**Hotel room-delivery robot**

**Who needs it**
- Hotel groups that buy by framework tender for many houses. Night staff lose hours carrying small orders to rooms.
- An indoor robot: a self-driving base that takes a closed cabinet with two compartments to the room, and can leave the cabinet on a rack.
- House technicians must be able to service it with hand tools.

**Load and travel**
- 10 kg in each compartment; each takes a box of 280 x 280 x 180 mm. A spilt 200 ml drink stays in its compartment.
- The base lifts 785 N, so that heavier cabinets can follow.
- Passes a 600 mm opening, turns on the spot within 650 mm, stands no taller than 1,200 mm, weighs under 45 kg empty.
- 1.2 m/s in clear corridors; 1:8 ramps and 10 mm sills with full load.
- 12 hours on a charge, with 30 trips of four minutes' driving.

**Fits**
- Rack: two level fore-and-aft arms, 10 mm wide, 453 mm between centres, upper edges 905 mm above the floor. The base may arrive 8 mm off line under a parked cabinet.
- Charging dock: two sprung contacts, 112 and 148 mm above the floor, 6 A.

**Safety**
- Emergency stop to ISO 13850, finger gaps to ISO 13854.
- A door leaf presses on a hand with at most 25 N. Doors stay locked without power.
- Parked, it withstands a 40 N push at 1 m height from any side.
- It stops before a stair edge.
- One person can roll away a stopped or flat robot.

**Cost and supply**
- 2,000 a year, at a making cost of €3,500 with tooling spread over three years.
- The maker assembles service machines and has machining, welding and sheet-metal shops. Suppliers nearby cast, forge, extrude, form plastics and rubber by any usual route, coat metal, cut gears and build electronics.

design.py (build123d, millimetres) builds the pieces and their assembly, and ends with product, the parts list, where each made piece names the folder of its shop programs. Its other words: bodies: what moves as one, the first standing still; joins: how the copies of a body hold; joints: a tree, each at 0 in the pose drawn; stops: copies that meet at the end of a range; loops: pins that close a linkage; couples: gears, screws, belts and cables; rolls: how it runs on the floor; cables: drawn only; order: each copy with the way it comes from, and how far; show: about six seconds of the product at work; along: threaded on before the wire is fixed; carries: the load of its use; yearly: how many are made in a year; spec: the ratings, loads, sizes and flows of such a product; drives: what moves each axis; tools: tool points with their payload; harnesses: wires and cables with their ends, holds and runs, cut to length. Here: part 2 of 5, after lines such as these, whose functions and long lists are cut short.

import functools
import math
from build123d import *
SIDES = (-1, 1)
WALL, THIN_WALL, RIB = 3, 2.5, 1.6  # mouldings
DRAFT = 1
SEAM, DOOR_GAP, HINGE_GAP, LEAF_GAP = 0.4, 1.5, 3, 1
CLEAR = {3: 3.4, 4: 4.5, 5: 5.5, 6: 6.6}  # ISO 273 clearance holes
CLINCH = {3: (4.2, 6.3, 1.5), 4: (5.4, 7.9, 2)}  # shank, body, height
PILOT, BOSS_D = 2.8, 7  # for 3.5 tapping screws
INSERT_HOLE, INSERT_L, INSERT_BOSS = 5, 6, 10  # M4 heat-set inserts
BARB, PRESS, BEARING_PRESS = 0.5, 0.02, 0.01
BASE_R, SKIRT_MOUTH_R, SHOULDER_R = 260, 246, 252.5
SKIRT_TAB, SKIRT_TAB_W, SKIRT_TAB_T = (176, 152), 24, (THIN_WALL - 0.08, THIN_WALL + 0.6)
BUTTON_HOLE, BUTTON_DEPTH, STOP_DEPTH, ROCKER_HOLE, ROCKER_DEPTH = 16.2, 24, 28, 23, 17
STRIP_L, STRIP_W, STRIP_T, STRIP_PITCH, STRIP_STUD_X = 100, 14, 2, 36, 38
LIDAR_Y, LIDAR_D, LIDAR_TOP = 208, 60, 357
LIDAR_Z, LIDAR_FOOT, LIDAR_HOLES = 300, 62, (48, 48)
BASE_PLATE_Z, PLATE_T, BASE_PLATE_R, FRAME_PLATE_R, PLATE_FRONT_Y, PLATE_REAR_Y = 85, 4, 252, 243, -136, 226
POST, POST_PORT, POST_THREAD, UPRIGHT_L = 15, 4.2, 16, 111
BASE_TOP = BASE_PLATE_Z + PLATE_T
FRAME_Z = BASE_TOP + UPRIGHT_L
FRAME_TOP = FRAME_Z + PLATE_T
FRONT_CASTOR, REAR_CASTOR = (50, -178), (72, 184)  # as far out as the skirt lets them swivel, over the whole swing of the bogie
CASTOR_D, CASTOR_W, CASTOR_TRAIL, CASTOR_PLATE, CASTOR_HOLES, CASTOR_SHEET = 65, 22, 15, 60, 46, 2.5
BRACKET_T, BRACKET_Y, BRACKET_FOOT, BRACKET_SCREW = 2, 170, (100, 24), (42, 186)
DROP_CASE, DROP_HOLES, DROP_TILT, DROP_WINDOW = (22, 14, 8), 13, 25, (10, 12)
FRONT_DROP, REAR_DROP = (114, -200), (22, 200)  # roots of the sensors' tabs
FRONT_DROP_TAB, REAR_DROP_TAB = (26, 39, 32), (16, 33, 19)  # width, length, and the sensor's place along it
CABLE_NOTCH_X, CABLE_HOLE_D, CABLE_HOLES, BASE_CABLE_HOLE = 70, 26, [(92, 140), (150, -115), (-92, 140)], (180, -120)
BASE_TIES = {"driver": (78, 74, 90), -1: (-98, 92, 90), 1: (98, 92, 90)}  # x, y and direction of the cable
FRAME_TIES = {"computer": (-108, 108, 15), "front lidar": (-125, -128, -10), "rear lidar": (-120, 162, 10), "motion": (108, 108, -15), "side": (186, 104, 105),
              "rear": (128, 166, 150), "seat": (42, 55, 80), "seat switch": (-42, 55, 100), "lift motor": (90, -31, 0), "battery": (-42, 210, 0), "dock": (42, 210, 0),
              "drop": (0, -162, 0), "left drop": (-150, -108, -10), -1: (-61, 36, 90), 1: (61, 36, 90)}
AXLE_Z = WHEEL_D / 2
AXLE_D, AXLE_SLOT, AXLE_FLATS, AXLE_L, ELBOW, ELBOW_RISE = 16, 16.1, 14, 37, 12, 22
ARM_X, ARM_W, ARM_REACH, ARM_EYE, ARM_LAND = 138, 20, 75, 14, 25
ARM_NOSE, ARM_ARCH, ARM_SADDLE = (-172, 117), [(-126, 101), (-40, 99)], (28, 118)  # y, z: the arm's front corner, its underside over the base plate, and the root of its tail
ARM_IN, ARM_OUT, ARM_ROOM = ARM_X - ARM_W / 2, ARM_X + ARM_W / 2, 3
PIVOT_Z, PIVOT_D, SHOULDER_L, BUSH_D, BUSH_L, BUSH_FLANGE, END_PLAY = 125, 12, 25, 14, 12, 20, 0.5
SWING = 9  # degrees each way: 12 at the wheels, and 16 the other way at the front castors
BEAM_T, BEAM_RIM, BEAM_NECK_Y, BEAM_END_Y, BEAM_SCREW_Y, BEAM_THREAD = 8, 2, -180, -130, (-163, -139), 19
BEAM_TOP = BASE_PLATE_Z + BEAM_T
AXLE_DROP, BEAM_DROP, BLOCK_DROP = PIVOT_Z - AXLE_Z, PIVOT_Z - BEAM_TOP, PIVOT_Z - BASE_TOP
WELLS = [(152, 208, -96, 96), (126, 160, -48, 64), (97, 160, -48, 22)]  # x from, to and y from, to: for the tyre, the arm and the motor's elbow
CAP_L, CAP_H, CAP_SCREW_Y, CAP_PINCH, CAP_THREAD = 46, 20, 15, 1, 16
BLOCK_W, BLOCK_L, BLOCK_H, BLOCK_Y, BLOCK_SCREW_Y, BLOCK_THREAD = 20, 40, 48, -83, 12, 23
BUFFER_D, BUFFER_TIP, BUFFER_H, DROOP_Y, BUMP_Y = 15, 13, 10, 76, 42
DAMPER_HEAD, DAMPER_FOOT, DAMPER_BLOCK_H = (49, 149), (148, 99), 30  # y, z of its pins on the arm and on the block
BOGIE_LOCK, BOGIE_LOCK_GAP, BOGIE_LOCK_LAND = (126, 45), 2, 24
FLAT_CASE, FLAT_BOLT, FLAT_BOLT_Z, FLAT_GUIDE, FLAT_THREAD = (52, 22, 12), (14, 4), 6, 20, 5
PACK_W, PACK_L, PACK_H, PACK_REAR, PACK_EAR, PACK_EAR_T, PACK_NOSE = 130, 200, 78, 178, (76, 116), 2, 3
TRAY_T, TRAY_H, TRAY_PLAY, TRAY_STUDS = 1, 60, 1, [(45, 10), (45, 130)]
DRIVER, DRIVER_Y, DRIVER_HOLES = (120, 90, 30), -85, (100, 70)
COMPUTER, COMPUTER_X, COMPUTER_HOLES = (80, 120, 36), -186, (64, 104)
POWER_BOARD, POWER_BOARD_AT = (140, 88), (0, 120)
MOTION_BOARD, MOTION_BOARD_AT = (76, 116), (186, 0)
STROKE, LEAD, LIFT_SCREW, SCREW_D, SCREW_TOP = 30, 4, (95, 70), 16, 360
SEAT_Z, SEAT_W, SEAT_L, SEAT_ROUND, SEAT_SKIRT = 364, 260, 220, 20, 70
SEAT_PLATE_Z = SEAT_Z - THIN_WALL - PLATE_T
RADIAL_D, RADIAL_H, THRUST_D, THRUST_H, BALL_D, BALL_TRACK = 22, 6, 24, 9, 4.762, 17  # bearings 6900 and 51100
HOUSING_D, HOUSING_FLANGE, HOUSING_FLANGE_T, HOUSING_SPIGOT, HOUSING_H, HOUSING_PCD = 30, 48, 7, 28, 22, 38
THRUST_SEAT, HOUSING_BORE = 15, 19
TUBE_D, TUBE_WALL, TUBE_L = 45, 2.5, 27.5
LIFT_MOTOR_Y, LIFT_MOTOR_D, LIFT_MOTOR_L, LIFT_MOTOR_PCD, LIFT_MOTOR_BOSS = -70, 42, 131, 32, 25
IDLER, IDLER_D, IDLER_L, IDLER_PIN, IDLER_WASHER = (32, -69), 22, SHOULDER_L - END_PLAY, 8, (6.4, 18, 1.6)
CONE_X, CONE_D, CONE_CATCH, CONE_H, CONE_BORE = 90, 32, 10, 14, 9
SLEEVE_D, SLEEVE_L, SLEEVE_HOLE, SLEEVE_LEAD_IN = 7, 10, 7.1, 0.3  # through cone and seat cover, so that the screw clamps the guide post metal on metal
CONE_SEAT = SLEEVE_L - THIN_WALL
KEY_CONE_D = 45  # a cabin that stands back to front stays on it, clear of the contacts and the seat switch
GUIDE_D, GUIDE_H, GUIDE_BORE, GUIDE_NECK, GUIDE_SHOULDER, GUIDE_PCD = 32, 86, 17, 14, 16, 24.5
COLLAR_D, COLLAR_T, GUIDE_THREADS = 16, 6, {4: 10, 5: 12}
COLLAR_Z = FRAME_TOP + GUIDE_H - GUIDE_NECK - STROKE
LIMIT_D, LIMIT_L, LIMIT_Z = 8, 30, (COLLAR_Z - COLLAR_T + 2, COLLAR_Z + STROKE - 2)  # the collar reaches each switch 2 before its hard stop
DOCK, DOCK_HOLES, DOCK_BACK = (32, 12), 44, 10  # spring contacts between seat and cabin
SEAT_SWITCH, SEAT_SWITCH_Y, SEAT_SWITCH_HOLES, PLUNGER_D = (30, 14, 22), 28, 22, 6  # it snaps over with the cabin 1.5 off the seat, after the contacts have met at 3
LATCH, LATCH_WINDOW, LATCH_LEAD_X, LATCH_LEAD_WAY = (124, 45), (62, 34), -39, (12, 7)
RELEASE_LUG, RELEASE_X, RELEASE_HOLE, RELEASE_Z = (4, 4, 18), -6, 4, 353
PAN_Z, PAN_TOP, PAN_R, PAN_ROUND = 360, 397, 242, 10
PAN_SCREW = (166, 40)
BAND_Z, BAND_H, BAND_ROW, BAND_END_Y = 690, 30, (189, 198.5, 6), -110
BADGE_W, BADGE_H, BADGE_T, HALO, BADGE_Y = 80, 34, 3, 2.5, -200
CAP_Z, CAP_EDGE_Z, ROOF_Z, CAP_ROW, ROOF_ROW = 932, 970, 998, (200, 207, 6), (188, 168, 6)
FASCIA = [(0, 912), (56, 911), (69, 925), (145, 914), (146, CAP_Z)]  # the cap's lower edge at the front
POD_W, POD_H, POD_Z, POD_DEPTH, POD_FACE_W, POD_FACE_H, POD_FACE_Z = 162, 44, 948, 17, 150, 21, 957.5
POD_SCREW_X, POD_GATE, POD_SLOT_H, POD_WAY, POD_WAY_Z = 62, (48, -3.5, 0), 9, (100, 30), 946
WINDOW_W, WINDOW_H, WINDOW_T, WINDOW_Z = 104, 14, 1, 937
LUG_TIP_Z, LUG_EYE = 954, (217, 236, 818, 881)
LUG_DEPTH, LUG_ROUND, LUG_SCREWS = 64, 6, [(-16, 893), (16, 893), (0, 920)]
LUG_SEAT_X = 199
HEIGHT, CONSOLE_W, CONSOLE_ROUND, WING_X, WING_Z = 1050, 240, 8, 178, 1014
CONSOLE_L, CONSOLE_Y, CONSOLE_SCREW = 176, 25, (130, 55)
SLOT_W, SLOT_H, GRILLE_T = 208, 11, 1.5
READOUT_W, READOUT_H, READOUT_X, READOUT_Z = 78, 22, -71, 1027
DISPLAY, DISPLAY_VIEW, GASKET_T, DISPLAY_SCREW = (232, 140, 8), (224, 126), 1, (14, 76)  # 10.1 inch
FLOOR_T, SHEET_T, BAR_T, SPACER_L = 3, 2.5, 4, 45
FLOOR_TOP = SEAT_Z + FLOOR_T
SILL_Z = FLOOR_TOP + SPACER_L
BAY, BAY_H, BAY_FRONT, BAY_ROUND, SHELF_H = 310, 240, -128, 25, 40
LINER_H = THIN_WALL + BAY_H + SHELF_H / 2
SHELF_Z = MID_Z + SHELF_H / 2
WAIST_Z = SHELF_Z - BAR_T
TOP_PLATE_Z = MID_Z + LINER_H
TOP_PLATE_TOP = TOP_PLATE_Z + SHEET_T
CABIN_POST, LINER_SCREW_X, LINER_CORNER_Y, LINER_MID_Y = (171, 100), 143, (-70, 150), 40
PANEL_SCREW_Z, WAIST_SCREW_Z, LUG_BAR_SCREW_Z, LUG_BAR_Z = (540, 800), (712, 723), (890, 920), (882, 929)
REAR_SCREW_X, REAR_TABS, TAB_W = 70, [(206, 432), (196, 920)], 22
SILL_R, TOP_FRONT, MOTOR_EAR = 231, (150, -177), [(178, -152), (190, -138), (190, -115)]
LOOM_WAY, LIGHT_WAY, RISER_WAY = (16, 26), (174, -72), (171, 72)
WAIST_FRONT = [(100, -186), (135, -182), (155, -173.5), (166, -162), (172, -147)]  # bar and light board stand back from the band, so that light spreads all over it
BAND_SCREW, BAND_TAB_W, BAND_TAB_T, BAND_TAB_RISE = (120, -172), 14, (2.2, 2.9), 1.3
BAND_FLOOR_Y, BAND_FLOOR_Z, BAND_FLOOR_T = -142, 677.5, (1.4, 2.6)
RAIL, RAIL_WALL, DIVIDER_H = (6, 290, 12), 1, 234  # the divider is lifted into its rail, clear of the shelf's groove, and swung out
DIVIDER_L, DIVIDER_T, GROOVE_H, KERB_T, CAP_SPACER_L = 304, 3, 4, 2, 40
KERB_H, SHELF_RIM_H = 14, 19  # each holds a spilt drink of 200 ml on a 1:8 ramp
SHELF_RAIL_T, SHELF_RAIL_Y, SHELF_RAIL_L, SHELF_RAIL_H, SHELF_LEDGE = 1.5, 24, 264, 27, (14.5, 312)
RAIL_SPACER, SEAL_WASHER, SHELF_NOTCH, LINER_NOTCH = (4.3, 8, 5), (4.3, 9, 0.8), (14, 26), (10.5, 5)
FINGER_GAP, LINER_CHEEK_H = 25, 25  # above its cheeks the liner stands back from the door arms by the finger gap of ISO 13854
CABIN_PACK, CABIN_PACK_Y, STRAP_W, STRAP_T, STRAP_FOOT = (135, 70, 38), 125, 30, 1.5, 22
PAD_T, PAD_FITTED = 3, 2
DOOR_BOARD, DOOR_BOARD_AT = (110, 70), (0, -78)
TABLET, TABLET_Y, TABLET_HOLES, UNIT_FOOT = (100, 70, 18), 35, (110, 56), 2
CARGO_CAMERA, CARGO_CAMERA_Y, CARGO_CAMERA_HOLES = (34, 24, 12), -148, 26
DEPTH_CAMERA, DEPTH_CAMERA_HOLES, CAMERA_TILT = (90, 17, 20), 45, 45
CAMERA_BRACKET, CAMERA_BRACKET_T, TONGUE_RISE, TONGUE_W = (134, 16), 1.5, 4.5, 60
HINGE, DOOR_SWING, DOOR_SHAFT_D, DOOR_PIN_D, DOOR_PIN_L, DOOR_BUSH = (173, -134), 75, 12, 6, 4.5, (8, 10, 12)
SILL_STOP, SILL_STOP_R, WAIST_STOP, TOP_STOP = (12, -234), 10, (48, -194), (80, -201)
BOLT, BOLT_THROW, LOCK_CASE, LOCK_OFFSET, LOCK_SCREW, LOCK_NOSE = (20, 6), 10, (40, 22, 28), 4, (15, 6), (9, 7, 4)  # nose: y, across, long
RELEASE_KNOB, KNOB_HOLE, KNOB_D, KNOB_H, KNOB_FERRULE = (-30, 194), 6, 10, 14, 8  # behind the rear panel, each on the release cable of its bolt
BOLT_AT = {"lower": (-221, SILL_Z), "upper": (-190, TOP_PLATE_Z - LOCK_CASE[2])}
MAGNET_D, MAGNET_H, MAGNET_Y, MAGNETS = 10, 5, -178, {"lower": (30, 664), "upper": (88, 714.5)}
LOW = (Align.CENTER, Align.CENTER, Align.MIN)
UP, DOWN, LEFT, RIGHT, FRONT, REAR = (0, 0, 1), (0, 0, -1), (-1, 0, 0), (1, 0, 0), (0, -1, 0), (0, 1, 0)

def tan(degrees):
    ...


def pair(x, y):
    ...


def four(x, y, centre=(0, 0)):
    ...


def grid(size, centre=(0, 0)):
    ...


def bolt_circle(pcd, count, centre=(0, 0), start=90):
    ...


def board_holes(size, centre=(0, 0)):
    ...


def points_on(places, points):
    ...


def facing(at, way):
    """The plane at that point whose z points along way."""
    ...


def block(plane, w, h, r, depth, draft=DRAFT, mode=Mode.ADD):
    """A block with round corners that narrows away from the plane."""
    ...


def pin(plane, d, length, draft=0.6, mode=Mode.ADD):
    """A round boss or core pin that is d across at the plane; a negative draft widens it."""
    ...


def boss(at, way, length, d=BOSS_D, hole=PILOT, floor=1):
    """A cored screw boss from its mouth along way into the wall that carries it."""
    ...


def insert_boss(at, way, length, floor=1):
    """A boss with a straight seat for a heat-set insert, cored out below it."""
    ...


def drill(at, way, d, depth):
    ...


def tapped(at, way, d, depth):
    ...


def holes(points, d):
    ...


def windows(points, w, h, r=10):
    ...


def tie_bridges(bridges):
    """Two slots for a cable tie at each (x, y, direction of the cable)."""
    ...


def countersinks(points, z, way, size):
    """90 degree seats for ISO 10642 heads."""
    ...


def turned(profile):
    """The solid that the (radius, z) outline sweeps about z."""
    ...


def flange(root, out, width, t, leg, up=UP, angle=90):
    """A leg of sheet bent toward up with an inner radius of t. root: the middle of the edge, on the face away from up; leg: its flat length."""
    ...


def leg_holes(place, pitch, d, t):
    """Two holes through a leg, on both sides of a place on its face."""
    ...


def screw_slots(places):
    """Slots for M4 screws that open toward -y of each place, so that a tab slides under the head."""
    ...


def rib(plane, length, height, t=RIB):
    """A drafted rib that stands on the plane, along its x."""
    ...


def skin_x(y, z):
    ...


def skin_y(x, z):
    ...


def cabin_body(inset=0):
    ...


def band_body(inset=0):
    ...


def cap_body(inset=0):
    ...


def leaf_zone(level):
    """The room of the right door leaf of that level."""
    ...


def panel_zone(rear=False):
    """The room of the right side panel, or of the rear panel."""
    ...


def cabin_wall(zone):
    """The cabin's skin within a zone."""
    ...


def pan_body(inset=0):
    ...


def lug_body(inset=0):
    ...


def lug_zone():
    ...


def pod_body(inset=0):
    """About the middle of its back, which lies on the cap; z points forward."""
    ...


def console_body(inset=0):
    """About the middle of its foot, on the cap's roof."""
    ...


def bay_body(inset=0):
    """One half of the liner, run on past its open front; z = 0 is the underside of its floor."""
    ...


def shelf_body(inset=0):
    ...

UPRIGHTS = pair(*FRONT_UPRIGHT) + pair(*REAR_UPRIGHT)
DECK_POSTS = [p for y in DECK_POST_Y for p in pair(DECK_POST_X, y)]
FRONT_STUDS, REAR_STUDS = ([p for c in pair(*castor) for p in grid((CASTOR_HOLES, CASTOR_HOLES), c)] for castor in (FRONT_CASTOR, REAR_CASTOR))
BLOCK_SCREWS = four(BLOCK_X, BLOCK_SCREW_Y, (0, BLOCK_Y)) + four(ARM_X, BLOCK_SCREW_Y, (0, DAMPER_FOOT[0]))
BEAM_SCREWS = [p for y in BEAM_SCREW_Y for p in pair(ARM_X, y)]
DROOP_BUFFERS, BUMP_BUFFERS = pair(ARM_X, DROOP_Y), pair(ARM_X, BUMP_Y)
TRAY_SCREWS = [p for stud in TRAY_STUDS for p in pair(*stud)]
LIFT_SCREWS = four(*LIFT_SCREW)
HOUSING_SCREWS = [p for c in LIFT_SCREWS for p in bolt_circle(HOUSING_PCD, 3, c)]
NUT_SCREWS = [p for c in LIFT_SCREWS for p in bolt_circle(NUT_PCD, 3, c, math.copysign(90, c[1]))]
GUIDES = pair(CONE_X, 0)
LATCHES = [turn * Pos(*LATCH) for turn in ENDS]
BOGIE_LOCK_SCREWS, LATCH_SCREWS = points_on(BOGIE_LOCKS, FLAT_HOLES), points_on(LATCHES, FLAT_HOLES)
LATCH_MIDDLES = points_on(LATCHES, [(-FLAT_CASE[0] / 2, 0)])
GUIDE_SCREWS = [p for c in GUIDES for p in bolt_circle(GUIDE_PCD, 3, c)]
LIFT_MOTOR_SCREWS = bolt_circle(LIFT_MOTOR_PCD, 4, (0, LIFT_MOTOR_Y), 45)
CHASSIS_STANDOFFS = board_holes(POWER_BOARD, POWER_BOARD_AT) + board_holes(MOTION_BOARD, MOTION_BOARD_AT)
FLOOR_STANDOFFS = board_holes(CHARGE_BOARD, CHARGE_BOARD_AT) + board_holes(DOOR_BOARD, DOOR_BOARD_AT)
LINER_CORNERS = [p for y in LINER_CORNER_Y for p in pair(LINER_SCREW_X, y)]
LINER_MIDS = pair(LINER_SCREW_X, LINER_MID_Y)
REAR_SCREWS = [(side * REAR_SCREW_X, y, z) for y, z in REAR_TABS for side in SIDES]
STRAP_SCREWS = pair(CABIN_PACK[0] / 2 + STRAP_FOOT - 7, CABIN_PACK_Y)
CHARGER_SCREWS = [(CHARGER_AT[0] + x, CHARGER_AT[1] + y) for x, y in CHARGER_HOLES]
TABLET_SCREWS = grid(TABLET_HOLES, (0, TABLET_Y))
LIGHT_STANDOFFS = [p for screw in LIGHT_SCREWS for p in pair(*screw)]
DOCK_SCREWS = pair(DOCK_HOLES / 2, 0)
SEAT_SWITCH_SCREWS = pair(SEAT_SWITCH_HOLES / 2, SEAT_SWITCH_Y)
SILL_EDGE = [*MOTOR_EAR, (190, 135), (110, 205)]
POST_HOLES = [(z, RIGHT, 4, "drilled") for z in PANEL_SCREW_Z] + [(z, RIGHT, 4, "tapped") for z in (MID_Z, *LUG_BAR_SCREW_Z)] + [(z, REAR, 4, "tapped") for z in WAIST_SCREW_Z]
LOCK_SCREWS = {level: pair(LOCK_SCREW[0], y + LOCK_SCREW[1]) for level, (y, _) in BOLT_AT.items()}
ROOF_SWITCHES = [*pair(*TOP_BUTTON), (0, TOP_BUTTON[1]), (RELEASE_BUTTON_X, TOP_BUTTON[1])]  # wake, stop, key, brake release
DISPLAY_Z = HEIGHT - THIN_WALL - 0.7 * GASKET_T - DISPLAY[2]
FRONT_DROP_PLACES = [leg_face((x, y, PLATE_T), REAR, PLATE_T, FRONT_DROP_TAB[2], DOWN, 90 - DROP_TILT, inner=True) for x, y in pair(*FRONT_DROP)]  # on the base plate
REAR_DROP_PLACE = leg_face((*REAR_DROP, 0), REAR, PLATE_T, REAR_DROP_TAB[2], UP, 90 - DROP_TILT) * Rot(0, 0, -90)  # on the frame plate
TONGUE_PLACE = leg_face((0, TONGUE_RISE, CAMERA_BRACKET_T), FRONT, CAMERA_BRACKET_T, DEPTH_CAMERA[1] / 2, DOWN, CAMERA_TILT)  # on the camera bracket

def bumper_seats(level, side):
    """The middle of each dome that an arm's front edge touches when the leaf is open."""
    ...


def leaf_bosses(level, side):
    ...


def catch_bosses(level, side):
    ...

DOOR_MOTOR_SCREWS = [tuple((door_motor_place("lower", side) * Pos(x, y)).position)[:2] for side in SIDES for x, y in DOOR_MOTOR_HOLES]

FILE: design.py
# ---------------------------------------------------------------- cabin covers

def make_pan():
    with BuildPart() as pan:
        add(pan_body())
        add(pan_body(WALL), mode=Mode.SUBTRACT)
        block(facing((0, 0, PAN_Z + WALL), DOWN), SEAT_W + 8, SEAT_L + 8, SEAT_ROUND + 3, WALL, 2, Mode.SUBTRACT)
        for side in SIDES:
            rib(Plane((0, side * 180, PAN_Z + WALL)), 280, 9)
        for x, y in four(*PAN_SCREW):
            pin(Plane((x, y, PAN_Z + WALL)), 14, SEAT_Z - PAN_Z - WALL, 30)
            drill((x, y, PAN_Z), UP, CLEAR[4], SEAT_Z - PAN_Z)
        countersinks(four(*PAN_SCREW), PAN_Z, UP, 4)
        for x, y in four(*CABIN_POST) + LINER_CORNERS:  # room for screw heads
            drill((x, y, PAN_Z), UP, 11, WALL)
    return pan.part


@functools.cache
def make_right_panel():
    post_face = CABIN_POST[0] + POST / 2
    with BuildPart() as panel:
        cabin_wall(panel_zone())
        for z in PANEL_SCREW_Z:
            for y in (-CABIN_POST[1], CABIN_POST[1]):
                boss((post_face, y, z), RIGHT, skin_x(y, z) - WALL / 2 - post_face)
        for y, z in LUG_SCREWS:  # sleeves between lug and lug bar
            pin(facing((post_face + BAR_T, y, z), RIGHT), 9, skin_x(y, z) - WALL / 2 - post_face - BAR_T, -0.6)
            pin(facing((LUG_SEAT_X, y, z), LEFT), INSERT_BOSS, WALL, -3)
            pin(facing((post_face + BAR_T, y, z), RIGHT), CLEAR[4] + 0.4, 20, mode=Mode.SUBTRACT)
        for x, y, z in bumper_seats("lower", 1) + bumper_seats("upper", 1):
            leaning_boss((x, y, z), RIGHT, skin_x(y, z) - x)
    return panel.part


def make_left_panel():
    with BuildPart() as panel:
        mirror(make_right_panel(), Plane.YZ)
    return panel.part


def make_rear_panel():
    with BuildPart() as panel:
        cabin_wall(panel_zone(rear=True))
        with BuildPart(mode=Mode.PRIVATE) as wells:
            for x, y, z in REAR_SCREWS:
                pin(facing((x, y, z), REAR), 15, 30, -DRAFT)
            add(cabin_body(WALL / 2), mode=Mode.INTERSECT)
        add(wells.part)
        for x, y, z in REAR_SCREWS:
            pin(facing((x, y + THIN_WALL, z), REAR), 10, 30, -DRAFT, Mode.SUBTRACT)
            drill((x, y, z), REAR, CLEAR[4], THIN_WALL)
    return panel.part


def leaning_boss(at, way, to_skin):
    """A screw boss that ends within a slanted wall of the cabin."""
    with BuildPart(mode=Mode.PRIVATE) as column:
        pin(facing(at, way), BOSS_D, to_skin + WALL, -0.6)
        add(cabin_body(WALL / 2), mode=Mode.INTERSECT)
    add(column.part)
    pin(facing(at, way), PILOT, to_skin - WALL, mode=Mode.SUBTRACT)


def door_leaf(level, side):
    """A leaf with bosses for its two arms and its catch, and a pocket for its magnet."""
    cabin_wall(leaf_zone(level) if side > 0 else leaf_zone(level).mirror(Plane.YZ))
    for x, y, z in leaf_bosses(level, side) + catch_bosses(level, side):
        leaning_boss((x, y, z), FRONT, skin_y(x, z) + y)
    x, z = MAGNETS[level]
    pin(facing((side * x, MAGNET_Y, z), FRONT), MAGNET_D + 3.5, skin_y(x, z) - WALL / 2 + MAGNET_Y, -DRAFT)
    drill((side * x, MAGNET_Y, z), FRONT, MAGNET_D + 0.1, MAGNET_H)
    pin(facing((side * x, MAGNET_Y, z), FRONT), MAGNET_D - 3, skin_y(x, z) - WALL + MAGNET_Y, mode=Mode.SUBTRACT)


def make_lower_left_leaf():
    with BuildPart() as leaf:
        door_leaf("lower", -1)
    return leaf.part


def make_lower_right_leaf():
    with BuildPart() as leaf:
        door_leaf("lower", 1)
    return leaf.part


def make_upper_left_leaf():
    with BuildPart() as leaf:
        door_leaf("upper", -1)
    return leaf.part


def make_upper_right_leaf():
    with BuildPart() as leaf:
        door_leaf("upper", 1)
    return leaf.part


@functools.cache
def band_zone():
    with BuildPart() as zone:
        with BuildSketch(facing((0, BAND_END_Y, BAND_Z), FRONT)):
            Rectangle(600, BAND_H)
        extrude(amount=200, taper=0.6)
    return zone.part


@functools.cache
def before_stops():
    """The room of the leaves' edges, above and below the band."""
    with BuildPart() as room:
        with Locations(*[facing((x, y, BAND_Z), FRONT) for x, y in pair(*WAIST_STOP)]):
            Box(3 * KERB_T, 1.5 * BAND_H, 10, align=LOW)
        add(band_zone(), mode=Mode.SUBTRACT)
    return room.part


def make_waist_band():
    with BuildPart() as band:
        add(band_zone())
        add(band_body(), mode=Mode.INTERSECT)
        add(band_body(WALL), mode=Mode.SUBTRACT)
        with BuildSketch(facing((0, BADGE_Y, BAND_Z), REAR)):  # lit ground of the badge
            Ellipse(BADGE_W / 2 + HALO, BADGE_H / 2 + HALO)
        extrude(amount=THIN_WALL)
        with BuildPart(mode=Mode.PRIVATE) as inside:
            for y, t in zip((BAND_FLOOR_Y, BADGE_Y), BAND_FLOOR_T):  # a floor that covers the light board
                with BuildSketch(facing((0, y, BAND_FLOOR_Z), FRONT)):
                    Rectangle(2 * BAND_ROW[0], t)
            loft()
            for x, screw_y in pair(*BAND_SCREW):  # tabs that lie on the waist bar
                for y, width, t in zip((screw_y + 7, BADGE_Y), (BAND_TAB_W, BAND_TAB_W + 4), BAND_TAB_T):
                    with BuildSketch(facing((x, y, SHELF_Z + BAND_TAB_RISE), FRONT)):
                        Rectangle(width, t)
                loft()
            for x, _ in pair(*WAIST_STOP):  # ribs that lean on the bar and stop the leaves, no higher than the badge
                rib(Plane((x, BADGE_Y, BAND_Z), x_dir=UP, z_dir=REAR), BADGE_H + 2 * HALO, WAIST_FRONT[0][1] - SEAM - BADGE_Y, KERB_T)
            add(before_stops(), mode=Mode.SUBTRACT)
            add(band_body(WALL / 2), mode=Mode.INTERSECT)
            with BuildSketch(Plane.XY.offset(SHELF_Z)):
                screw_slots([Location(at, 180) for at in pair(*BAND_SCREW)])
            extrude(amount=WALL, mode=Mode.SUBTRACT)
        add(inside.part)
    return band.part


def make_badge():
    with BuildPart() as badge:
        for z, inset in ((0, 0), (BADGE_T * 2 / 3, 0.6), (BADGE_T, 2)):
            with BuildSketch(Plane.XY.offset(z)):
                Ellipse(BADGE_W / 2 - inset, BADGE_H / 2 - inset)
        loft(ruled=True)
    return badge.part


def eye_tool(side, length=10):
    """What cuts the eye through one cheek of a lug."""
    x0, x1, z0, z1 = LUG_EYE
    more = length * tan(2)
    with BuildPart() as tool:
        block(facing(((x0 + x1) / 2, side * (LUG_DEPTH / 2 - 8 + length), (z0 + z1) / 2), (0, -side, 0)), x1 - x0 + 2 * more, z1 - z0 + 2 * more, 3 + more, length, 2)
    return tool.part


def make_lug():
    with BuildPart() as lug:
        add(lug_body())
        add(lug_body(WALL), mode=Mode.SUBTRACT)
        add(lug_zone(), mode=Mode.INTERSECT)
        with BuildPart(mode=Mode.PRIVATE) as bosses:
            for y, z in LUG_SCREWS:
                pin(facing((LUG_SEAT_X, y, z), RIGHT), INSERT_BOSS, 60, -0.6)
            add(lug_body(WALL / 2), mode=Mode.INTERSECT)
        add(bosses.part)
        for (y, z), depth in zip(LUG_SCREWS, (42, 42, 32)):
            pin(facing((LUG_SEAT_X, y, z), RIGHT), INSERT_HOLE - 0.1, depth, mode=Mode.SUBTRACT)
            drill((LUG_SEAT_X, y, z), RIGHT, INSERT_HOLE, INSERT_L)
        for side in SIDES:
            add(eye_tool(side), mode=Mode.SUBTRACT)
    return lug.part


@functools.cache
def cap_zone():
    """All that lies above the cap's lower edge."""
    with BuildPart() as zone:
        with Locations((0, 0, CAP_Z)):
            Box(700, 700, 200, align=LOW)
        with BuildSketch(Plane.XZ.offset(170)):
            Polygon(*[(-x, z) for x, z in FASCIA[:0:-1]], *FASCIA, align=None)
        extrude(amount=170, dir=FRONT)
    return zone.part


def make_cap():
    with BuildPart() as cap:
        add(cap_body())
        add(cap_zone(), mode=Mode.INTERSECT)
        add(cap_body(WALL), mode=Mode.SUBTRACT)
        block(Plane((0, CONSOLE_Y, ROOF_Z - WALL)), CONSOLE_W - 20, CONSOLE_L - 30, 10, WALL, 2, Mode.SUBTRACT)
        for x, y in LINER_CORNERS:
            insert_boss((x, y, TOP_PLATE_TOP + CAP_SPACER_L), UP, ROOF_Z - WALL / 2 - TOP_PLATE_TOP - CAP_SPACER_L)
        for x, y in ROOF_SWITCHES:
            drill((x, y, ROOF_Z), DOWN, BUTTON_HOLE, WALL)
        for x, y in four(*CONSOLE_SCREW, (0, CONSOLE_Y)):
            drill((x, y, ROOF_Z), DOWN, 4, WALL)
        block(facing((0, -CAP_ROW[1] - 3, POD_WAY_Z), REAR), *POD_WAY, 3, 8, 2, Mode.SUBTRACT)  # behind the pod
        for x, z in pair(POD_SCREW_X, POD_FACE_Z):
            pin(facing((x, -CAP_ROW[1] - 3, z), REAR), 4.4, 8, 2, Mode.SUBTRACT)
    return cap.part


def make_pod():
    with BuildPart() as pod:
        add(pod_body())
        add(pod_body(THIN_WALL), mode=Mode.SUBTRACT)
        block(Plane((0, WINDOW_Z - POD_Z, 0)), WINDOW_W - 6, POD_SLOT_H, 2, POD_DEPTH, mode=Mode.SUBTRACT)
        for x, y in pair(POD_SCREW_X, POD_FACE_Z - POD_Z):
            boss((x, y, 0), UP, POD_DEPTH - THIN_WALL + 0.5)
        pin(Plane(POD_GATE), 2.4, 13.2, -0.6)  # takes the gate, over the opening in the cap
    return pod.part


def make_pod_window():
    with BuildPart() as window:
        with BuildSketch():
            RectangleRounded(WINDOW_W, WINDOW_H, 4)
        extrude(amount=WINDOW_T)
    return window.part


def make_console():
    ceiling = HEIGHT - ROOF_Z - THIN_WALL
    with BuildPart() as console:
        add(console_body())
        add(console_body(THIN_WALL), mode=Mode.SUBTRACT)
        block(Plane.XY.offset(ceiling), DISPLAY_VIEW[0] + 1, DISPLAY_VIEW[1] + 1, 2, THIN_WALL, 2, Mode.SUBTRACT)
        block(Plane((0, -CONSOLE_L / 2, 0)), SLOT_W, 12, 1.5, SLOT_H, 3, Mode.SUBTRACT)
        block(facing((READOUT_X, -CONSOLE_L / 2 - 1, READOUT_Z - ROOF_Z), REAR), READOUT_W - 3, READOUT_H - 3, 1, 5, 2, Mode.SUBTRACT)
        for x, y in four(*CONSOLE_SCREW):
            boss((x, y, 0), UP, 12, floor=1.5)
        for x, y in four(*DISPLAY_SCREW):
            boss((x, y, DISPLAY_Z - ROOF_Z), UP, HEIGHT - DISPLAY_Z - 1.5)
    return console.part


def make_grille():
    with BuildPart() as grille:
        with BuildSketch():
            RectangleRounded(SLOT_W + 10, SLOT_H + 5, 1)
            with Locations((0, -2.5)):
                with GridLocations(25, 0, 8, 1):
                    SlotOverall(21, 3, mode=Mode.SUBTRACT)  # sound slots
        extrude(amount=GRILLE_T)
    return grille.part


@functools.cache
def liner_zone():
    with BuildPart() as zone:
        with Locations(Plane((0, BAY_FRONT, 0), x_dir=RIGHT, z_dir=(0, 1, -tan(DRAFT)))):
            Box(600, 900, 500, align=LOW)
        with Locations(Plane((0, BAY_FRONT + FINGER_GAP, LINER_CHEEK_H), x_dir=RIGHT, z_dir=(0, tan(DRAFT), 1))):
            Box(600, 100, 500, align=(Align.CENTER, Align.MAX, Align.MIN), mode=Mode.SUBTRACT)
    return zone.part


def make_liner():
    with BuildPart() as liner:
        add(bay_body())
        add(bay_body(THIN_WALL), mode=Mode.SUBTRACT)
        add(liner_zone(), mode=Mode.INTERSECT)
        for x, y in LINER_CORNERS + LINER_MIDS:
            drill((x, y, 0), UP, CLEAR[4], THIN_WALL)
        rib(Plane((0, BAY_FRONT + KERB_T / 2 + SEAM, THIN_WALL)), BAY + 1, KERB_H, KERB_T)  # keeps a spilt drink in
        with BuildSketch(Plane.YZ):  # notches for the spacers of the shelf rails
            with Locations(*pair(CABIN_POST[1], LINER_H - LINER_NOTCH[1] / 2)):
                Trapezoid(*LINER_NOTCH, 84, rotation=180)
        extrude(amount=BAY, both=True, mode=Mode.SUBTRACT)
    return liner.part


def make_shelf():
    with BuildPart() as shelf:
        add(shelf_body())
        top = shelf.faces().sort_by(Axis.Z)[-1]
        with BuildSketch(mode=Mode.PRIVATE) as tray:
            add(top)
            offset(amount=-KERB_T)
        extrude(top, amount=SHELF_RIM_H, taper=DRAFT)  # a rim that keeps a spilt drink in, and shuts both ends of the groove
        extrude(Pos(0, 0, SHELF_RIM_H) * tray.sketch, amount=SHELF_RIM_H, dir=DOWN, taper=DRAFT, mode=Mode.SUBTRACT)
        add(shelf_body(THIN_WALL), mode=Mode.SUBTRACT)
        for side in SIDES:  # the groove for the divider
            rib(Plane((side * (DIVIDER_T + 0.5 + RIB) / 2, BAY_FRONT + BAY / 2 + 1, 0), x_dir=REAR, z_dir=UP), BAY - 2, GROOVE_H)
        for k in range(-2, 3):
            rib(facing((0, BAY_FRONT + BAY / 2 + 50 * k, -THIN_WALL), DOWN), BAY - 3, 16, RIB + 0.2)
        with BuildSketch(Plane.YZ):  # notches that drop over the heads of the rails' screws
            with Locations(*pair(CABIN_POST[1], -SHELF_H)):
                Trapezoid(*SHELF_NOTCH, 85, align=(Align.CENTER, Align.MIN))
        extrude(amount=BAY, both=True, mode=Mode.SUBTRACT)
    return shelf.part


def make_shelf_rail():
    """About the back of its web. The ledge bears the shelf from end to end; two pairs of holes let one piece serve both sides."""
    t, (width, length) = SHELF_RAIL_T, SHELF_LEDGE
    end = [(-2 * t, SHELF_RAIL_L / 2), (5 - 2 * t - width, length / 2), (-2 * t - width, length / 2)]
    with BuildPart() as rail:
        with BuildSketch() as ledge:
            Polygon(*end, *[(x, -y) for x, y in end[::-1]], align=None)
            fillet(ledge.vertices().filter_by(lambda v: v.X < -3 * t), 2)
        extrude(amount=t)
        flange((-2 * t, 0, 0), RIGHT, SHELF_RAIL_L, t, SHELF_RAIL_H - t)
        for y, z in [p for side in SIDES for p in pair(CABIN_POST[1] + side * SHELF_RAIL_Y, t + SHELF_H / 2)]:
            drill((0, y, z), LEFT, CLEAR[4], t)
    return rail.part


def make_divider():
    with BuildPart() as divider:
        with BuildSketch():
            RectangleRounded(DIVIDER_L, DIVIDER_H, 2)
            holes([(26 - BAY / 2, 0)], 22)
        extrude(amount=DIVIDER_T)
    return divider.part


# ---------------------------------------------------------------- chassis frame and suspension

def round_plate(r):
    Circle(r)
    split(bisect_by=facing((0, PLATE_REAR_Y, 0), FRONT))


def make_base_plate():
    """Cut back in front for the bogie's beam; the two horns beside the beam carry the drop sensors."""
    (tab_x, tab_y), (width, leg, _), edge, end = FRONT_DROP, FRONT_DROP_TAB, PLATE_FRONT_Y, BEAM_END_Y + 4 * ARM_ROOM
    horn = tab_x - width / 2 - ARM_ROOM
    beam_way = [(horn, -BASE_R), (horn, tab_y), (2 * tab_x - horn, tab_y), (ARM_OUT + ARM_ROOM, BEAM_NECK_Y), (ARM_OUT + ARM_ROOM, end), (ARM_IN - ARM_ROOM, end), (ARM_IN - ARM_ROOM, edge)]
    with BuildPart() as plate:
        with BuildSketch():
            round_plate(BASE_PLATE_R)
            add(mirrored_outline(beam_way, 2), mode=Mode.SUBTRACT)
            with BuildSketch(mode=Mode.SUBTRACT) as wells:
                for x0, x1, y0, y1 in WELLS:
                    Polygon((x0, y0), (x1, y0), (x1, y1), (x0, y1), align=None)
                fillet(wells.vertices(), 3)
                mirror(about=Plane.YZ)
            windows([(0, DRIVER_Y)], 76, 66)
            windows([(0, 80)], 64, 170)
            tie_bridges(BASE_TIES.values())
            holes(pair(*BASE_CABLE_HOLE), CABLE_HOLE_D)
            holes(UPRIGHTS, CLEAR[5])
            holes(REAR_STUDS, 6)
            holes(BLOCK_SCREWS, CLEAR[6])
            holes(BOGIE_LOCK_SCREWS, CLEAR[3])
            holes(four(*SKIRT_TAB) + DROOP_BUFFERS, CLINCH[4][0])
            holes(TRAY_SCREWS + grid(DRIVER_HOLES, (0, DRIVER_Y)), CLEAR[4])
        extrude(amount=PLATE_T)
        countersinks(UPRIGHTS, 0, UP, 5)
        for (x, y), place in zip(pair(*FRONT_DROP), FRONT_DROP_PLACES):
            flange((x, y, PLATE_T), REAR, width, PLATE_T, leg, DOWN, 90 - DROP_TILT)
            leg_holes(place, DROP_HOLES, CLINCH[3][0], PLATE_T)
    return plate.part


def make_frame_plate():
    width, leg, _ = REAR_DROP_TAB
    with BuildPart() as plate:
        with BuildSketch():
            round_plate(FRAME_PLATE_R)
            windows(pair(CABLE_NOTCH_X, PLATE_REAR_Y), 28, 68, 8)
            windows([(0, 20)], 50, 90)
            windows([(0, -132), POWER_BOARD_AT], 100, 36)
            windows([(COMPUTER_X, 0), MOTION_BOARD_AT], 44, 86)
            holes(CABLE_HOLES, CABLE_HOLE_D)
            tie_bridges(FRAME_TIES.values())
            holes(UPRIGHTS + DECK_POSTS, CLEAR[5])
            holes(LIFT_SCREWS, HOUSING_SPIGOT + 0.3)
            holes([(0, LIFT_MOTOR_Y)], LIFT_MOTOR_BOSS + 0.3)
            holes(HOUSING_SCREWS + GUIDE_SCREWS + LIFT_MOTOR_SCREWS + grid(COMPUTER_HOLES, (COMPUTER_X, 0)), CLEAR[4])
            holes([(-IDLER[0], IDLER[1])], CLEAR[6] - 0.4)
            with Locations(IDLER):  # the belt is tightened here
                SlotCenterToCenter(8, CLEAR[6] - 0.4, rotation=90, mode=Mode.SUBTRACT)
            holes(four(*SKIRT_TAB) + four(*BRACKET_SCREW) + BUMP_BUFFERS, CLINCH[4][0])
            holes(CHASSIS_STANDOFFS, CLINCH[3][0])
            bend_reliefs([REAR_DROP], width, leg, PLATE_T)
        extrude(amount=PLATE_T)
        flange((*REAR_DROP, 0), REAR, width, PLATE_T, leg, UP, 90 - DROP_TILT)
        leg_holes(REAR_DROP_PLACE, DROP_HOLES, CLINCH[3][0], PLATE_T)
    return plate.part


def post(length):
    """The extruded section, with its port tapped M5 at both ends."""
    with BuildSketch() as section:
        RectangleRounded(POST, POST, 1)
        Circle(POST_PORT / 2, mode=Mode.SUBTRACT)
    extrude(section.sketch, amount=length)
    drill((0, 0, 0), UP, 5, POST_THREAD)
    drill((0, 0, length), DOWN, 5, POST_THREAD)


def make_upright():
    with BuildPart() as upright:
        post(UPRIGHT_L)
    return upright.part


def arm_point(y, z, turn=0):
    """The point of the arm, about its pivot, that comes to (y, z) when the bogie has turned so far."""
    return tuple(Vector(y + ARM_REACH, z - PIVOT_Z).rotate(Axis.Z, -turn))[:2]


def arm_blank(stock=0):
    """Beam and axle lie under it, the beam on a seat with stock. The tail has a land for the bolt, and meets a buffer at each end of the swing."""
    seat = [(ARM_NOSE[0], BEAM_TOP - stock), (BEAM_END_Y - stock * (ARM_ARCH[0][0] - BEAM_END_Y) / (ARM_ARCH[0][1] - BEAM_TOP), BEAM_TOP - stock)]
    land = [(BOGIE_LOCK[1] + y, z) for y, z in pair(BOGIE_LOCK_LAND / 2, BASE_TOP + FLAT_BOLT_Z + FLAT_BOLT[1] + BOGIE_LOCK_GAP)]
    tail = [(DROOP_Y + y, BASE_TOP + BUFFER_H, -SWING) for y in (-10, 12)] + [(BUMP_Y + y, FRAME_Z - BUFFER_H, SWING) for y in (10, -10)]
    eye = [(y - ARM_REACH, z) for y, z in pair(ARM_EYE, PIVOT_Z + ARM_EYE)]
    rounded = [*ARM_ARCH, *pair(ARM_LAND, AXLE_Z), *land, *tail, ARM_SADDLE, *eye[::-1], ARM_NOSE]
    with BuildPart() as blank:
        with BuildSketch(Plane.YZ) as outline:
            Polygon(*[arm_point(*corner) for corner in seat + rounded], align=None)
            fillet([outline.vertices().sort_by_distance(arm_point(*corner))[0] for corner in rounded], 3)
        extrude(amount=ARM_W / 2, both=True)
    return blank.part

def make_arm():
    """About its pivot; the axle lies ARM_REACH behind it and AXLE_DROP below."""
    with BuildPart() as arm:
        add(arm_blank())
        with Locations((0, ARM_REACH, -AXLE_DROP)):
            Box(ARM_W, AXLE_SLOT, AXLE_FLATS, mode=Mode.SUBTRACT)
        drill((-ARM_W / 2, 0, 0), RIGHT, 10, ARM_W)
        drill((-ARM_W / 2, *arm_point(*DAMPER_HEAD)), RIGHT, 6, ARM_W)
        for side in SIDES:
            tapped((0, ARM_REACH + side * CAP_SCREW_Y, -AXLE_DROP), UP, 6, CAP_THREAD)
        for y in BEAM_SCREW_Y:
            tapped((0, ARM_REACH + y, -BEAM_DROP), UP, 6, BEAM_THREAD)
    return arm.part


def make_castor_beam():
    (x, y), rim = FRONT_CASTOR, CASTOR_PLATE / 2 + BEAM_RIM
    right = [(x + rim, y - rim), (x + rim, BEAM_NECK_Y - 14), (x + rim + 14, BEAM_NECK_Y), (ARM_X, BEAM_NECK_Y), (ARM_OUT, ARM_NOSE[0]), (ARM_OUT, BEAM_END_Y), (ARM_IN, BEAM_END_Y), (ARM_IN, y + rim)]
    with BuildPart() as beam:
        with BuildSketch():
            add(mirrored_outline(right, 3))
            holes(FRONT_STUDS, 6)
            holes(BEAM_SCREWS, CLEAR[6])
        extrude(amount=BEAM_T)
    return beam.part


def make_axle_cap():
    """About the axle; CAP_PINCH stays open to the arm, so that the screws squeeze the flats."""
    with BuildPart() as cap:
        with Locations((0, 0, CAP_PINCH)):
            Box(ARM_W, CAP_L, CAP_H, align=LOW)
        Box(ARM_W, AXLE_SLOT, AXLE_FLATS, mode=Mode.SUBTRACT)
        for side in SIDES:
            drill((0, side * CAP_SCREW_Y, CAP_PINCH), UP, CLEAR[6], CAP_H)
    return cap.part


def standing_block(height):
    """About the middle of its foot, which two screws hold on the base plate."""
    Box(BLOCK_W, BLOCK_L, height, align=LOW)
    for side in SIDES:
        tapped((0, side * BLOCK_SCREW_Y, 0), UP, 6, BLOCK_THREAD)


def make_pivot_block():
    with BuildPart() as pivot:
        standing_block(BLOCK_H)
        drill((-BLOCK_W / 2, -ARM_REACH - BLOCK_Y, BLOCK_DROP), RIGHT, BUSH_D, BLOCK_W)
        chamfer(pivot.edges(Select.LAST).filter_by(GeomType.CIRCLE), 0.3)
    return pivot.part


def make_damper_block():
    with BuildPart() as anchor:
        standing_block(DAMPER_BLOCK_H)
        drill((-BLOCK_W / 2, 0, DAMPER_FOOT[1] - BASE_TOP), RIGHT, 6, BLOCK_W)
    return anchor.part


def make_battery_tray():
    t, half, front = TRAY_T, PACK_W / 2 + TRAY_PLAY, PACK_REAR - PACK_L
    rear, ear_z = PACK_REAR - 2 * t, PACK_EAR[1] - BASE_TOP
    with BuildPart() as tray:
        with BuildSketch():
            with Locations((0, (front + rear) / 2)):
                Rectangle(2 * (half - t), rear - front)
            with Locations((0, PLATE_REAR_Y)):  # the floor runs out to the hatch
                RectangleRounded(PACK_W - 4 * t, PACK_L / 2, 4, align=(Align.CENTER, Align.MAX))
            windows([(0, 80)], 60, 160)
            holes(TRAY_SCREWS, 4)
        extrude(amount=t)
        for side in SIDES:
            flange((side * (half - t), (front + rear) / 2, 0), (side, 0, 0), rear - front, t, TRAY_H - 2 * t)
            flange((side * half, rear, ear_z), REAR, 26, t, 14, up=(side, 0, 0))
            drill((side * PACK_EAR[0], PACK_REAR, ear_z), FRONT, CLINCH[4][0], t)
    return tray.part


def make_lidar_bracket():
    """The rear one, standing on the frame plate."""
    t, height = BRACKET_T, LIDAR_Z - FRAME_TOP
    with BuildPart() as bracket:
        with BuildSketch(Plane.XZ.offset(-BRACKET_Y)):
            outline = [(BRACKET_FOOT[0] / 2, 2 * t), (BRACKET_FOOT[0] / 2, 20), (LIDAR_FOOT / 2, height - 20), (LIDAR_FOOT / 2, height - 2 * t)]
            Polygon(*outline, *[(-x, z) for x, z in outline[::-1]], align=None)
            windows([(0, 44)], 36, 48, 8)
        extrude(amount=t, dir=REAR)
        flange((0, BRACKET_Y, 2 * t), DOWN, BRACKET_FOOT[0], t, BRACKET_FOOT[1] - 2 * t, up=REAR)
        flange((0, BRACKET_Y, height - 2 * t), UP, LIDAR_FOOT, t, LIDAR_Y + LIDAR_FOOT / 2 - BRACKET_Y - 2 * t, up=REAR)
        for x, y in pair(*BRACKET_SCREW):
            drill((x, y, 0), UP, CLEAR[4], t)
        for x, y in grid(LIDAR_HOLES, (0, LIDAR_Y)):
            drill((x, y, height), DOWN, CLEAR[3], t)
    return bracket.part


def make_charging_strip():
    with BuildPart() as strip:
        with BuildSketch():
            SlotOverall(STRIP_L, STRIP_W)
            holes(pair(STRIP_STUD_X, 0), 4)
        extrude(amount=STRIP_T)
    return strip.part


# ---------------------------------------------------------------- lift

HOUSING_OUTSIDE = [(HOUSING_SPIGOT / 2 - 0.5, 0), (HOUSING_SPIGOT / 2, 0.5), (HOUSING_SPIGOT / 2, PLATE_T), (HOUSING_FLANGE / 2, PLATE_T),
                   (HOUSING_FLANGE / 2, PLATE_T + HOUSING_FLANGE_T), (HOUSING_D / 2, PLATE_T + HOUSING_FLANGE_T), (HOUSING_D / 2, HOUSING_H - 0.5), (HOUSING_D / 2 - 0.5, HOUSING_H)]
RADIAL_SEAT = [(RADIAL_D / 2 + 0.5, 0), ((RADIAL_D - BEARING_PRESS) / 2, 0.5), ((RADIAL_D - BEARING_PRESS) / 2, RADIAL_H), (HOUSING_BORE / 2, RADIAL_H)]  # 22 M7
THRUST_POCKET = [(THRUST_D / 2 + 0.7, HOUSING_H), (THRUST_D / 2 + 0.2, HOUSING_H - 0.5), (THRUST_D / 2 + 0.2, THRUST_SEAT), (HOUSING_BORE / 2, THRUST_SEAT)]
GUIDE_POST_L, GUIDE_RUN = SEAT_PLATE_Z - COLLAR_Z, GUIDE_NECK + STROKE + 1
GUIDE_POST_OUTSIDE = [(PIVOT_D / 2 - 0.53, 0), (PIVOT_D / 2 - 0.03, 0.5), (PIVOT_D / 2 - 0.03, GUIDE_RUN), (GUIDE_SHOULDER / 2, GUIDE_RUN), (GUIDE_SHOULDER / 2, GUIDE_POST_L)]


def make_bearing_housing():
    with BuildPart() as housing:
        turned([*HOUSING_OUTSIDE, *THRUST_POCKET, *RADIAL_SEAT[::-1]])
        with PolarLocations(HOUSING_PCD / 2, 3, 90):
            Hole(2)
    return housing.part


def make_lift_tube():
    with BuildPart() as tube:
        Cylinder(TUBE_D / 2, TUBE_L, align=LOW)
        Hole(TUBE_D / 2 - TUBE_WALL)
    return tube.part


def make_guide_housing():
    with BuildPart() as housing:
        turned([(GUIDE_BORE / 2, 0), (GUIDE_D / 2, 0), (GUIDE_D / 2, GUIDE_H), (BUSH_D / 2 + 0.4, GUIDE_H), (BUSH_D / 2, GUIDE_H - 0.4),
                (BUSH_D / 2, GUIDE_H - GUIDE_NECK), (GUIDE_BORE / 2, GUIDE_H - GUIDE_NECK)])
        for x, y in bolt_circle(GUIDE_PCD, 3):
            tapped((x, y, 0), UP, 4, GUIDE_THREADS[4])
        for z in LIMIT_Z:
            drill((0, 0, z - FRAME_TOP), RIGHT, LIMIT_D, GUIDE_D)
    return housing.part


def make_guide_post():
    with BuildPart() as guide:
        turned([(0, 0), *GUIDE_POST_OUTSIDE, (0, GUIDE_POST_L)])
        tapped((0, 0, 0), UP, 5, GUIDE_THREADS[5])
        tapped((0, 0, GUIDE_POST_L), DOWN, 5, GUIDE_THREADS[5])
    return guide.part


def make_stop_collar():
    with BuildPart() as collar:
        Cylinder(COLLAR_D / 2, COLLAR_T, align=LOW)
        Hole(CLEAR[5] / 2)
    return collar.part


def cone_outline(d):
    return [(d / 2, 0), (d / 2, FLOOR_T), (d / 2 - CONE_CATCH, CONE_H)]


def locating_cone(d):
    turned([(SLEEVE_HOLE / 2, 0), *cone_outline(d), (CONE_BORE / 2, CONE_H), (CONE_BORE / 2, CONE_SEAT),
            (SLEEVE_HOLE / 2 + SLEEVE_LEAD_IN, CONE_SEAT), (SLEEVE_HOLE / 2, CONE_SEAT - SLEEVE_LEAD_IN)])


def make_cone():
    with BuildPart() as cone:
        locating_cone(CONE_D)
    return cone.part


def make_key_cone():
    with BuildPart() as cone:
        locating_cone(KEY_CONE_D)
    return cone.part


def make_idler():
    with BuildPart() as idler:
        Cylinder(IDLER_D / 2, IDLER_L, align=LOW)
        Hole(IDLER_PIN / 2)
    return idler.part


def make_seat_plate():
    with BuildPart() as plate:
        with BuildSketch():
            RectangleRounded(SEAT_W - 9, SEAT_L - 9, SEAT_ROUND - 4)
            windows([(0, -66), (0, 66)], 90, 46)
            windows([(0, 0)], DOCK[0] + 1, DOCK[1] + 1, 2)
            holes(LIFT_SCREWS, SCREW_D + 2)
            windows(points_on(LATCHES, [(LATCH_LEAD_X, 0)]), *LATCH_LEAD_WAY, 2)
            windows(points_on(LATCHES, [(RELEASE_X - BOLT_THROW / 2, 0)]), RELEASE_LUG[0] + BOLT_THROW + 2, RELEASE_LUG[1] + 2, 1)
            holes(NUT_SCREWS, CLEAR[4])
            holes(GUIDES, CLEAR[5])
            holes(DOCK_SCREWS + SEAT_SWITCH_SCREWS + LATCH_SCREWS, CLEAR[3])
            holes([(0, SEAT_SWITCH_Y)], PLUNGER_D + 1)
        extrude(amount=PLATE_T)
        countersinks(NUT_SCREWS, PLATE_T, DOWN, 4)
        countersinks(DOCK_SCREWS + SEAT_SWITCH_SCREWS, PLATE_T, DOWN, 3)
    return plate.part


# ---------------------------------------------------------------- cabin frame and hinges

def mirrored_outline(right, r):
    """A plate's outline from the corners of its right half, front to rear."""
    with BuildSketch() as outline:
        Polygon(*right, *[(-x, y) for x, y in right[::-1]], align=None)
        fillet(outline.vertices(), r)
    return outline.sketch


def bend_reliefs(points, width, depth, t):
    """Sets the edge back to y for a tab at each (x, y), with a slot at both ends of the bend. depth is negative at a front edge."""
    for x, y in points:
        with Locations((x, y + depth / 2)):
            Rectangle(width + 2 * t, abs(depth), mode=Mode.SUBTRACT)
            with GridLocations(width + t + 0.5, 0, 2, 1):
                SlotOverall(abs(depth) + 4 * t, t + 0.5, rotation=90, mode=Mode.SUBTRACT)


def make_floor_plate():
    with BuildPart() as plate:
        with BuildSketch():
            add(mirrored_outline([(182, -122), (182, 128), (148, 168)], 8))
            windows([(100, -72)], 52, 56)
            windows(LATCH_MIDDLES, *LATCH_WINDOW, 4)
            windows([(0, CABIN_PACK_Y)], 104, 42)
            windows([DOOR_BOARD_AT], 76, 46)
            for at, d in zip(GUIDES, (KEY_CONE_D, CONE_D)):
                holes([at], d + 0.5)
            windows([(0, 0)], DOCK[0] + 1, DOCK[1] + 1, 2)
            holes(four(*CABIN_POST), CLEAR[5])
            holes(LINER_CORNERS, CLEAR[4])
            holes(four(*PAN_SCREW), CLINCH[4][0])
            holes(STRAP_SCREWS, CLEAR[4])
            holes(FLOOR_STANDOFFS, CLINCH[3][0])
            holes(DOCK_SCREWS + CHARGER_SCREWS, CLEAR[3])
        extrude(amount=FLOOR_T)
        countersinks(DOCK_SCREWS + CHARGER_SCREWS, 0, UP, 3)
        countersinks(STRAP_SCREWS, 0, UP, 4)
    return plate.part


def make_cabin_post():
    with BuildPart() as cabin_post:
        post(TOP_PLATE_Z - FLOOR_TOP)
        for z, way, d, _ in POST_HOLES:
            drill(Vector(0, 0, z - FLOOR_TOP) - Vector(way) * POST / 2, way, d, POST)
    return cabin_post.part


def door_motor_holes():
    holes(pair(*HINGE), 12)
    holes(DOOR_MOTOR_SCREWS, CLEAR[3])


def rear_tabs(y, hole_z, up):
    """Two tabs with press nuts for the rear panel."""
    t = SHEET_T
    for side in SIDES:
        flange((side * REAR_SCREW_X, y - 2 * t, 0 if up == UP else t), REAR, TAB_W, t, abs(hole_z - t / 2) + 4, up=up)
        drill((side * REAR_SCREW_X, y, hole_z), FRONT, CLINCH[4][0], t)


def stop_tab(x, y, width, t, leg, up):
    """A tab with round corners whose front face lies at y."""
    with BuildPart(mode=Mode.PRIVATE) as tab:
        flange((x, y + 2 * t, 0 if up == UP else t), FRONT, width, t, leg, up=up)
        fillet(tab.edges().filter_by(Axis.Y).group_by(Axis((0, 0, 0), up))[-1], 3)
    add(tab.part)


def make_sill_plate():
    t, (tab_y, screw_z) = SHEET_T, REAR_TABS[0]
    with BuildPart() as plate:
        with BuildSketch():
            Circle(SILL_R)
            split(bisect_by=facing((0, MOTOR_EAR[0][1], 0), FRONT))
            with Locations(*pair(SILL_STOP[0], SILL_STOP[1] + SILL_STOP_R)):
                Circle(SILL_STOP_R)
            Polygon(*SILL_EDGE, *[(-x, y) for x, y in SILL_EDGE[::-1]], align=None)
            bend_reliefs(pair(REAR_SCREW_X, tab_y - 2 * t), TAB_W, 10, t)
            windows(four(64, 72, (0, 30)), 104, 120, 14)
            windows(four(*CABIN_POST), POST + 0.6, POST + 0.6, 1)
            windows([LIGHT_WAY, RISER_WAY], *LOOM_WAY, 6)
            door_motor_holes()
            holes(LINER_CORNERS, CLEAR[4])
            holes(LINER_MIDS, CLINCH[4][0])
            windows([(0, BOLT_AT["lower"][0])], BOLT[0] + 1, BOLT[1] + 1, 1)
            holes(LOCK_SCREWS["lower"], CLEAR[3])
            holes([RELEASE_KNOB], KNOB_HOLE)
        extrude(amount=t)
        rear_tabs(tab_y, screw_z - SILL_Z, UP)
        countersinks(DOOR_MOTOR_SCREWS + LOCK_SCREWS["lower"], t, DOWN, 3)
    return plate.part


def make_top_plate():
    t, (tab_y, screw_z), lobe = SHEET_T, REAR_TABS[1], LOCK_CASE[0] / 2 + 4
    with BuildPart() as plate:
        with BuildSketch():
            add(mirrored_outline([(lobe, BOLT_AT["upper"][0] - 2), (lobe, TOP_FRONT[1]), TOP_FRONT, *MOTOR_EAR, (184, 150), (130, tab_y - 1)], 4))
            bend_reliefs(pair(REAR_SCREW_X, tab_y - 2 * t), TAB_W, 10, t)
            with Locations(*pair(TOP_STOP[0], TOP_STOP[1] + 2 * t)):
                Rectangle(TAB_W, 30, align=(Align.CENTER, Align.MIN))
            with Locations(RELEASE_KNOB):
                Circle(KNOB_D / 2 + 2)
            holes([RELEASE_KNOB], KNOB_HOLE)
            windows([(0, 132)], 230, 76, 14)
            windows([DOOR_BOARD_AT, (0, TABLET_Y)], 68, 46)
            windows(pair(97, 25), 52, 100)
            windows([RISER_WAY], *LOOM_WAY, 6)
            door_motor_holes()
            holes(four(*CABIN_POST), CLEAR[5])
            holes(LINER_CORNERS, CLEAR[4])
            holes(LINER_MIDS, CLINCH[4][0])
            holes(board_holes(DOOR_BOARD, DOOR_BOARD_AT) + TABLET_SCREWS, CLINCH[3][0])
            holes(pair(CARGO_CAMERA_HOLES / 2, CARGO_CAMERA_Y) + LOCK_SCREWS["upper"], CLEAR[3])
            holes([(0, BOLT_AT["upper"][0] + LOCK_NOSE[0])], LOCK_NOSE[1] + 1.5)
            holes([(0, CARGO_CAMERA_Y)], 15)
        extrude(amount=t)
        rear_tabs(tab_y, screw_z - TOP_PLATE_Z, DOWN)
        for x, y in pair(*TOP_STOP):
            stop_tab(x, y, TAB_W, t, 20, DOWN)
        countersinks(DOOR_MOTOR_SCREWS, 0, UP, 3)
        countersinks(LOCK_SCREWS["upper"], t, DOWN, 3)
    return plate.part


def make_camera_bracket():
    """About the middle between the pod's screws, which hold it. Its tongue aims the depth camera through the pod's window."""
    t, (width, height) = CAMERA_BRACKET_T, CAMERA_BRACKET
    with BuildPart() as bracket:
        with BuildSketch():
            with Locations((0, TONGUE_RISE / 2)):
                RectangleRounded(width, height, 3)
            windows([(0, TONGUE_RISE - height / 2)], POD_WAY[0], height, 2)
            holes(pair(POD_SCREW_X, 0), 4)
        extrude(amount=t)
        flange((0, TONGUE_RISE, t), FRONT, TONGUE_W, t, DEPTH_CAMERA[1], DOWN, CAMERA_TILT)
        leg_holes(TONGUE_PLACE, DEPTH_CAMERA_HOLES, CLEAR[3], t)
    return bracket.part


def make_waist_bar():
    """Its top is level with the shelf; two tabs rise to the front posts."""
    t, tab_root = BAR_T, -CABIN_POST[1] - POST / 2 - 2 * BAR_T
    inner, outer = CABIN_POST[0] - 7, CABIN_POST[0] + 10
    right = [*WAIST_FRONT, (outer, -142), (outer, tab_root), (inner, tab_root), (inner, BAY_FRONT - 1)]
    with BuildPart() as bar:
        with BuildSketch():
            Polygon(*right, *[(-x, y) for x, y in right[::-1]], align=None)
            holes(pair(*HINGE), DOOR_BUSH[0])
            holes(LIGHT_STANDOFFS, CLINCH[3][0])
            holes(pair(*BAND_SCREW), CLINCH[4][0])
        extrude(amount=t)
        for side in SIDES:
            flange((side * (inner + outer) / 2, tab_root, 0), REAR, outer - inner, t, 30)
            for z in WAIST_SCREW_Z:
                drill((side * CABIN_POST[0], tab_root + t, z - WAIST_Z), REAR, CLEAR[4], t)
    return bar.part


def make_lug_bar():
    """Flat; its y is the height above its lower edge."""
    low, high = LUG_BAR_Z
    with BuildPart() as bar:
        with BuildSketch():
            RectangleRounded(2 * CABIN_POST[1] + POST, high - low, 3, align=(Align.CENTER, Align.MIN))
            windows(pair(60, (high - low) / 2), 50, 19, 6)
            holes([(y, z - low) for y, z in LUG_SCREWS] + [p for z in LUG_BAR_SCREW_Z for p in pair(CABIN_POST[1], z - low)], CLEAR[4])
        extrude(amount=BAR_T)
    return bar.part


def make_battery_strap():
    """Screwed from below, so that strap and pack slide out at the rear."""
    t, half, deep, top = STRAP_T, CABIN_PACK[0] / 2 + 0.3, CABIN_PACK[1] / 2 + 0.3, CABIN_PACK[2] + PAD_FITTED
    with BuildPart() as strap:
        with Locations((0, 0, top)):
            Box(2 * (half - t), STRAP_W, t, align=LOW)
            Box(STRAP_W, 2 * (deep - t), t, align=LOW)
        for side in SIDES:
            flange((0, side * (deep - t), top + t), (0, side, 0), STRAP_W, t, 12, up=DOWN)
            flange((side * (half - t), 0, top + t), (side, 0, 0), STRAP_W, t, top - 3 * t, up=DOWN)
            flange((side * half, 0, 2 * t), DOWN, STRAP_W, t, STRAP_FOOT - 2 * t, up=(side, 0, 0))
        for x, _ in STRAP_SCREWS:
            drill((x, 0, 0), UP, CLINCH[4][0], t)
    return strap.part


def make_battery_pad():
    with BuildPart() as pad:
        Box(CABIN_PACK[0] - 15, STRAP_W, PAD_T, align=LOW)
    return pad.part
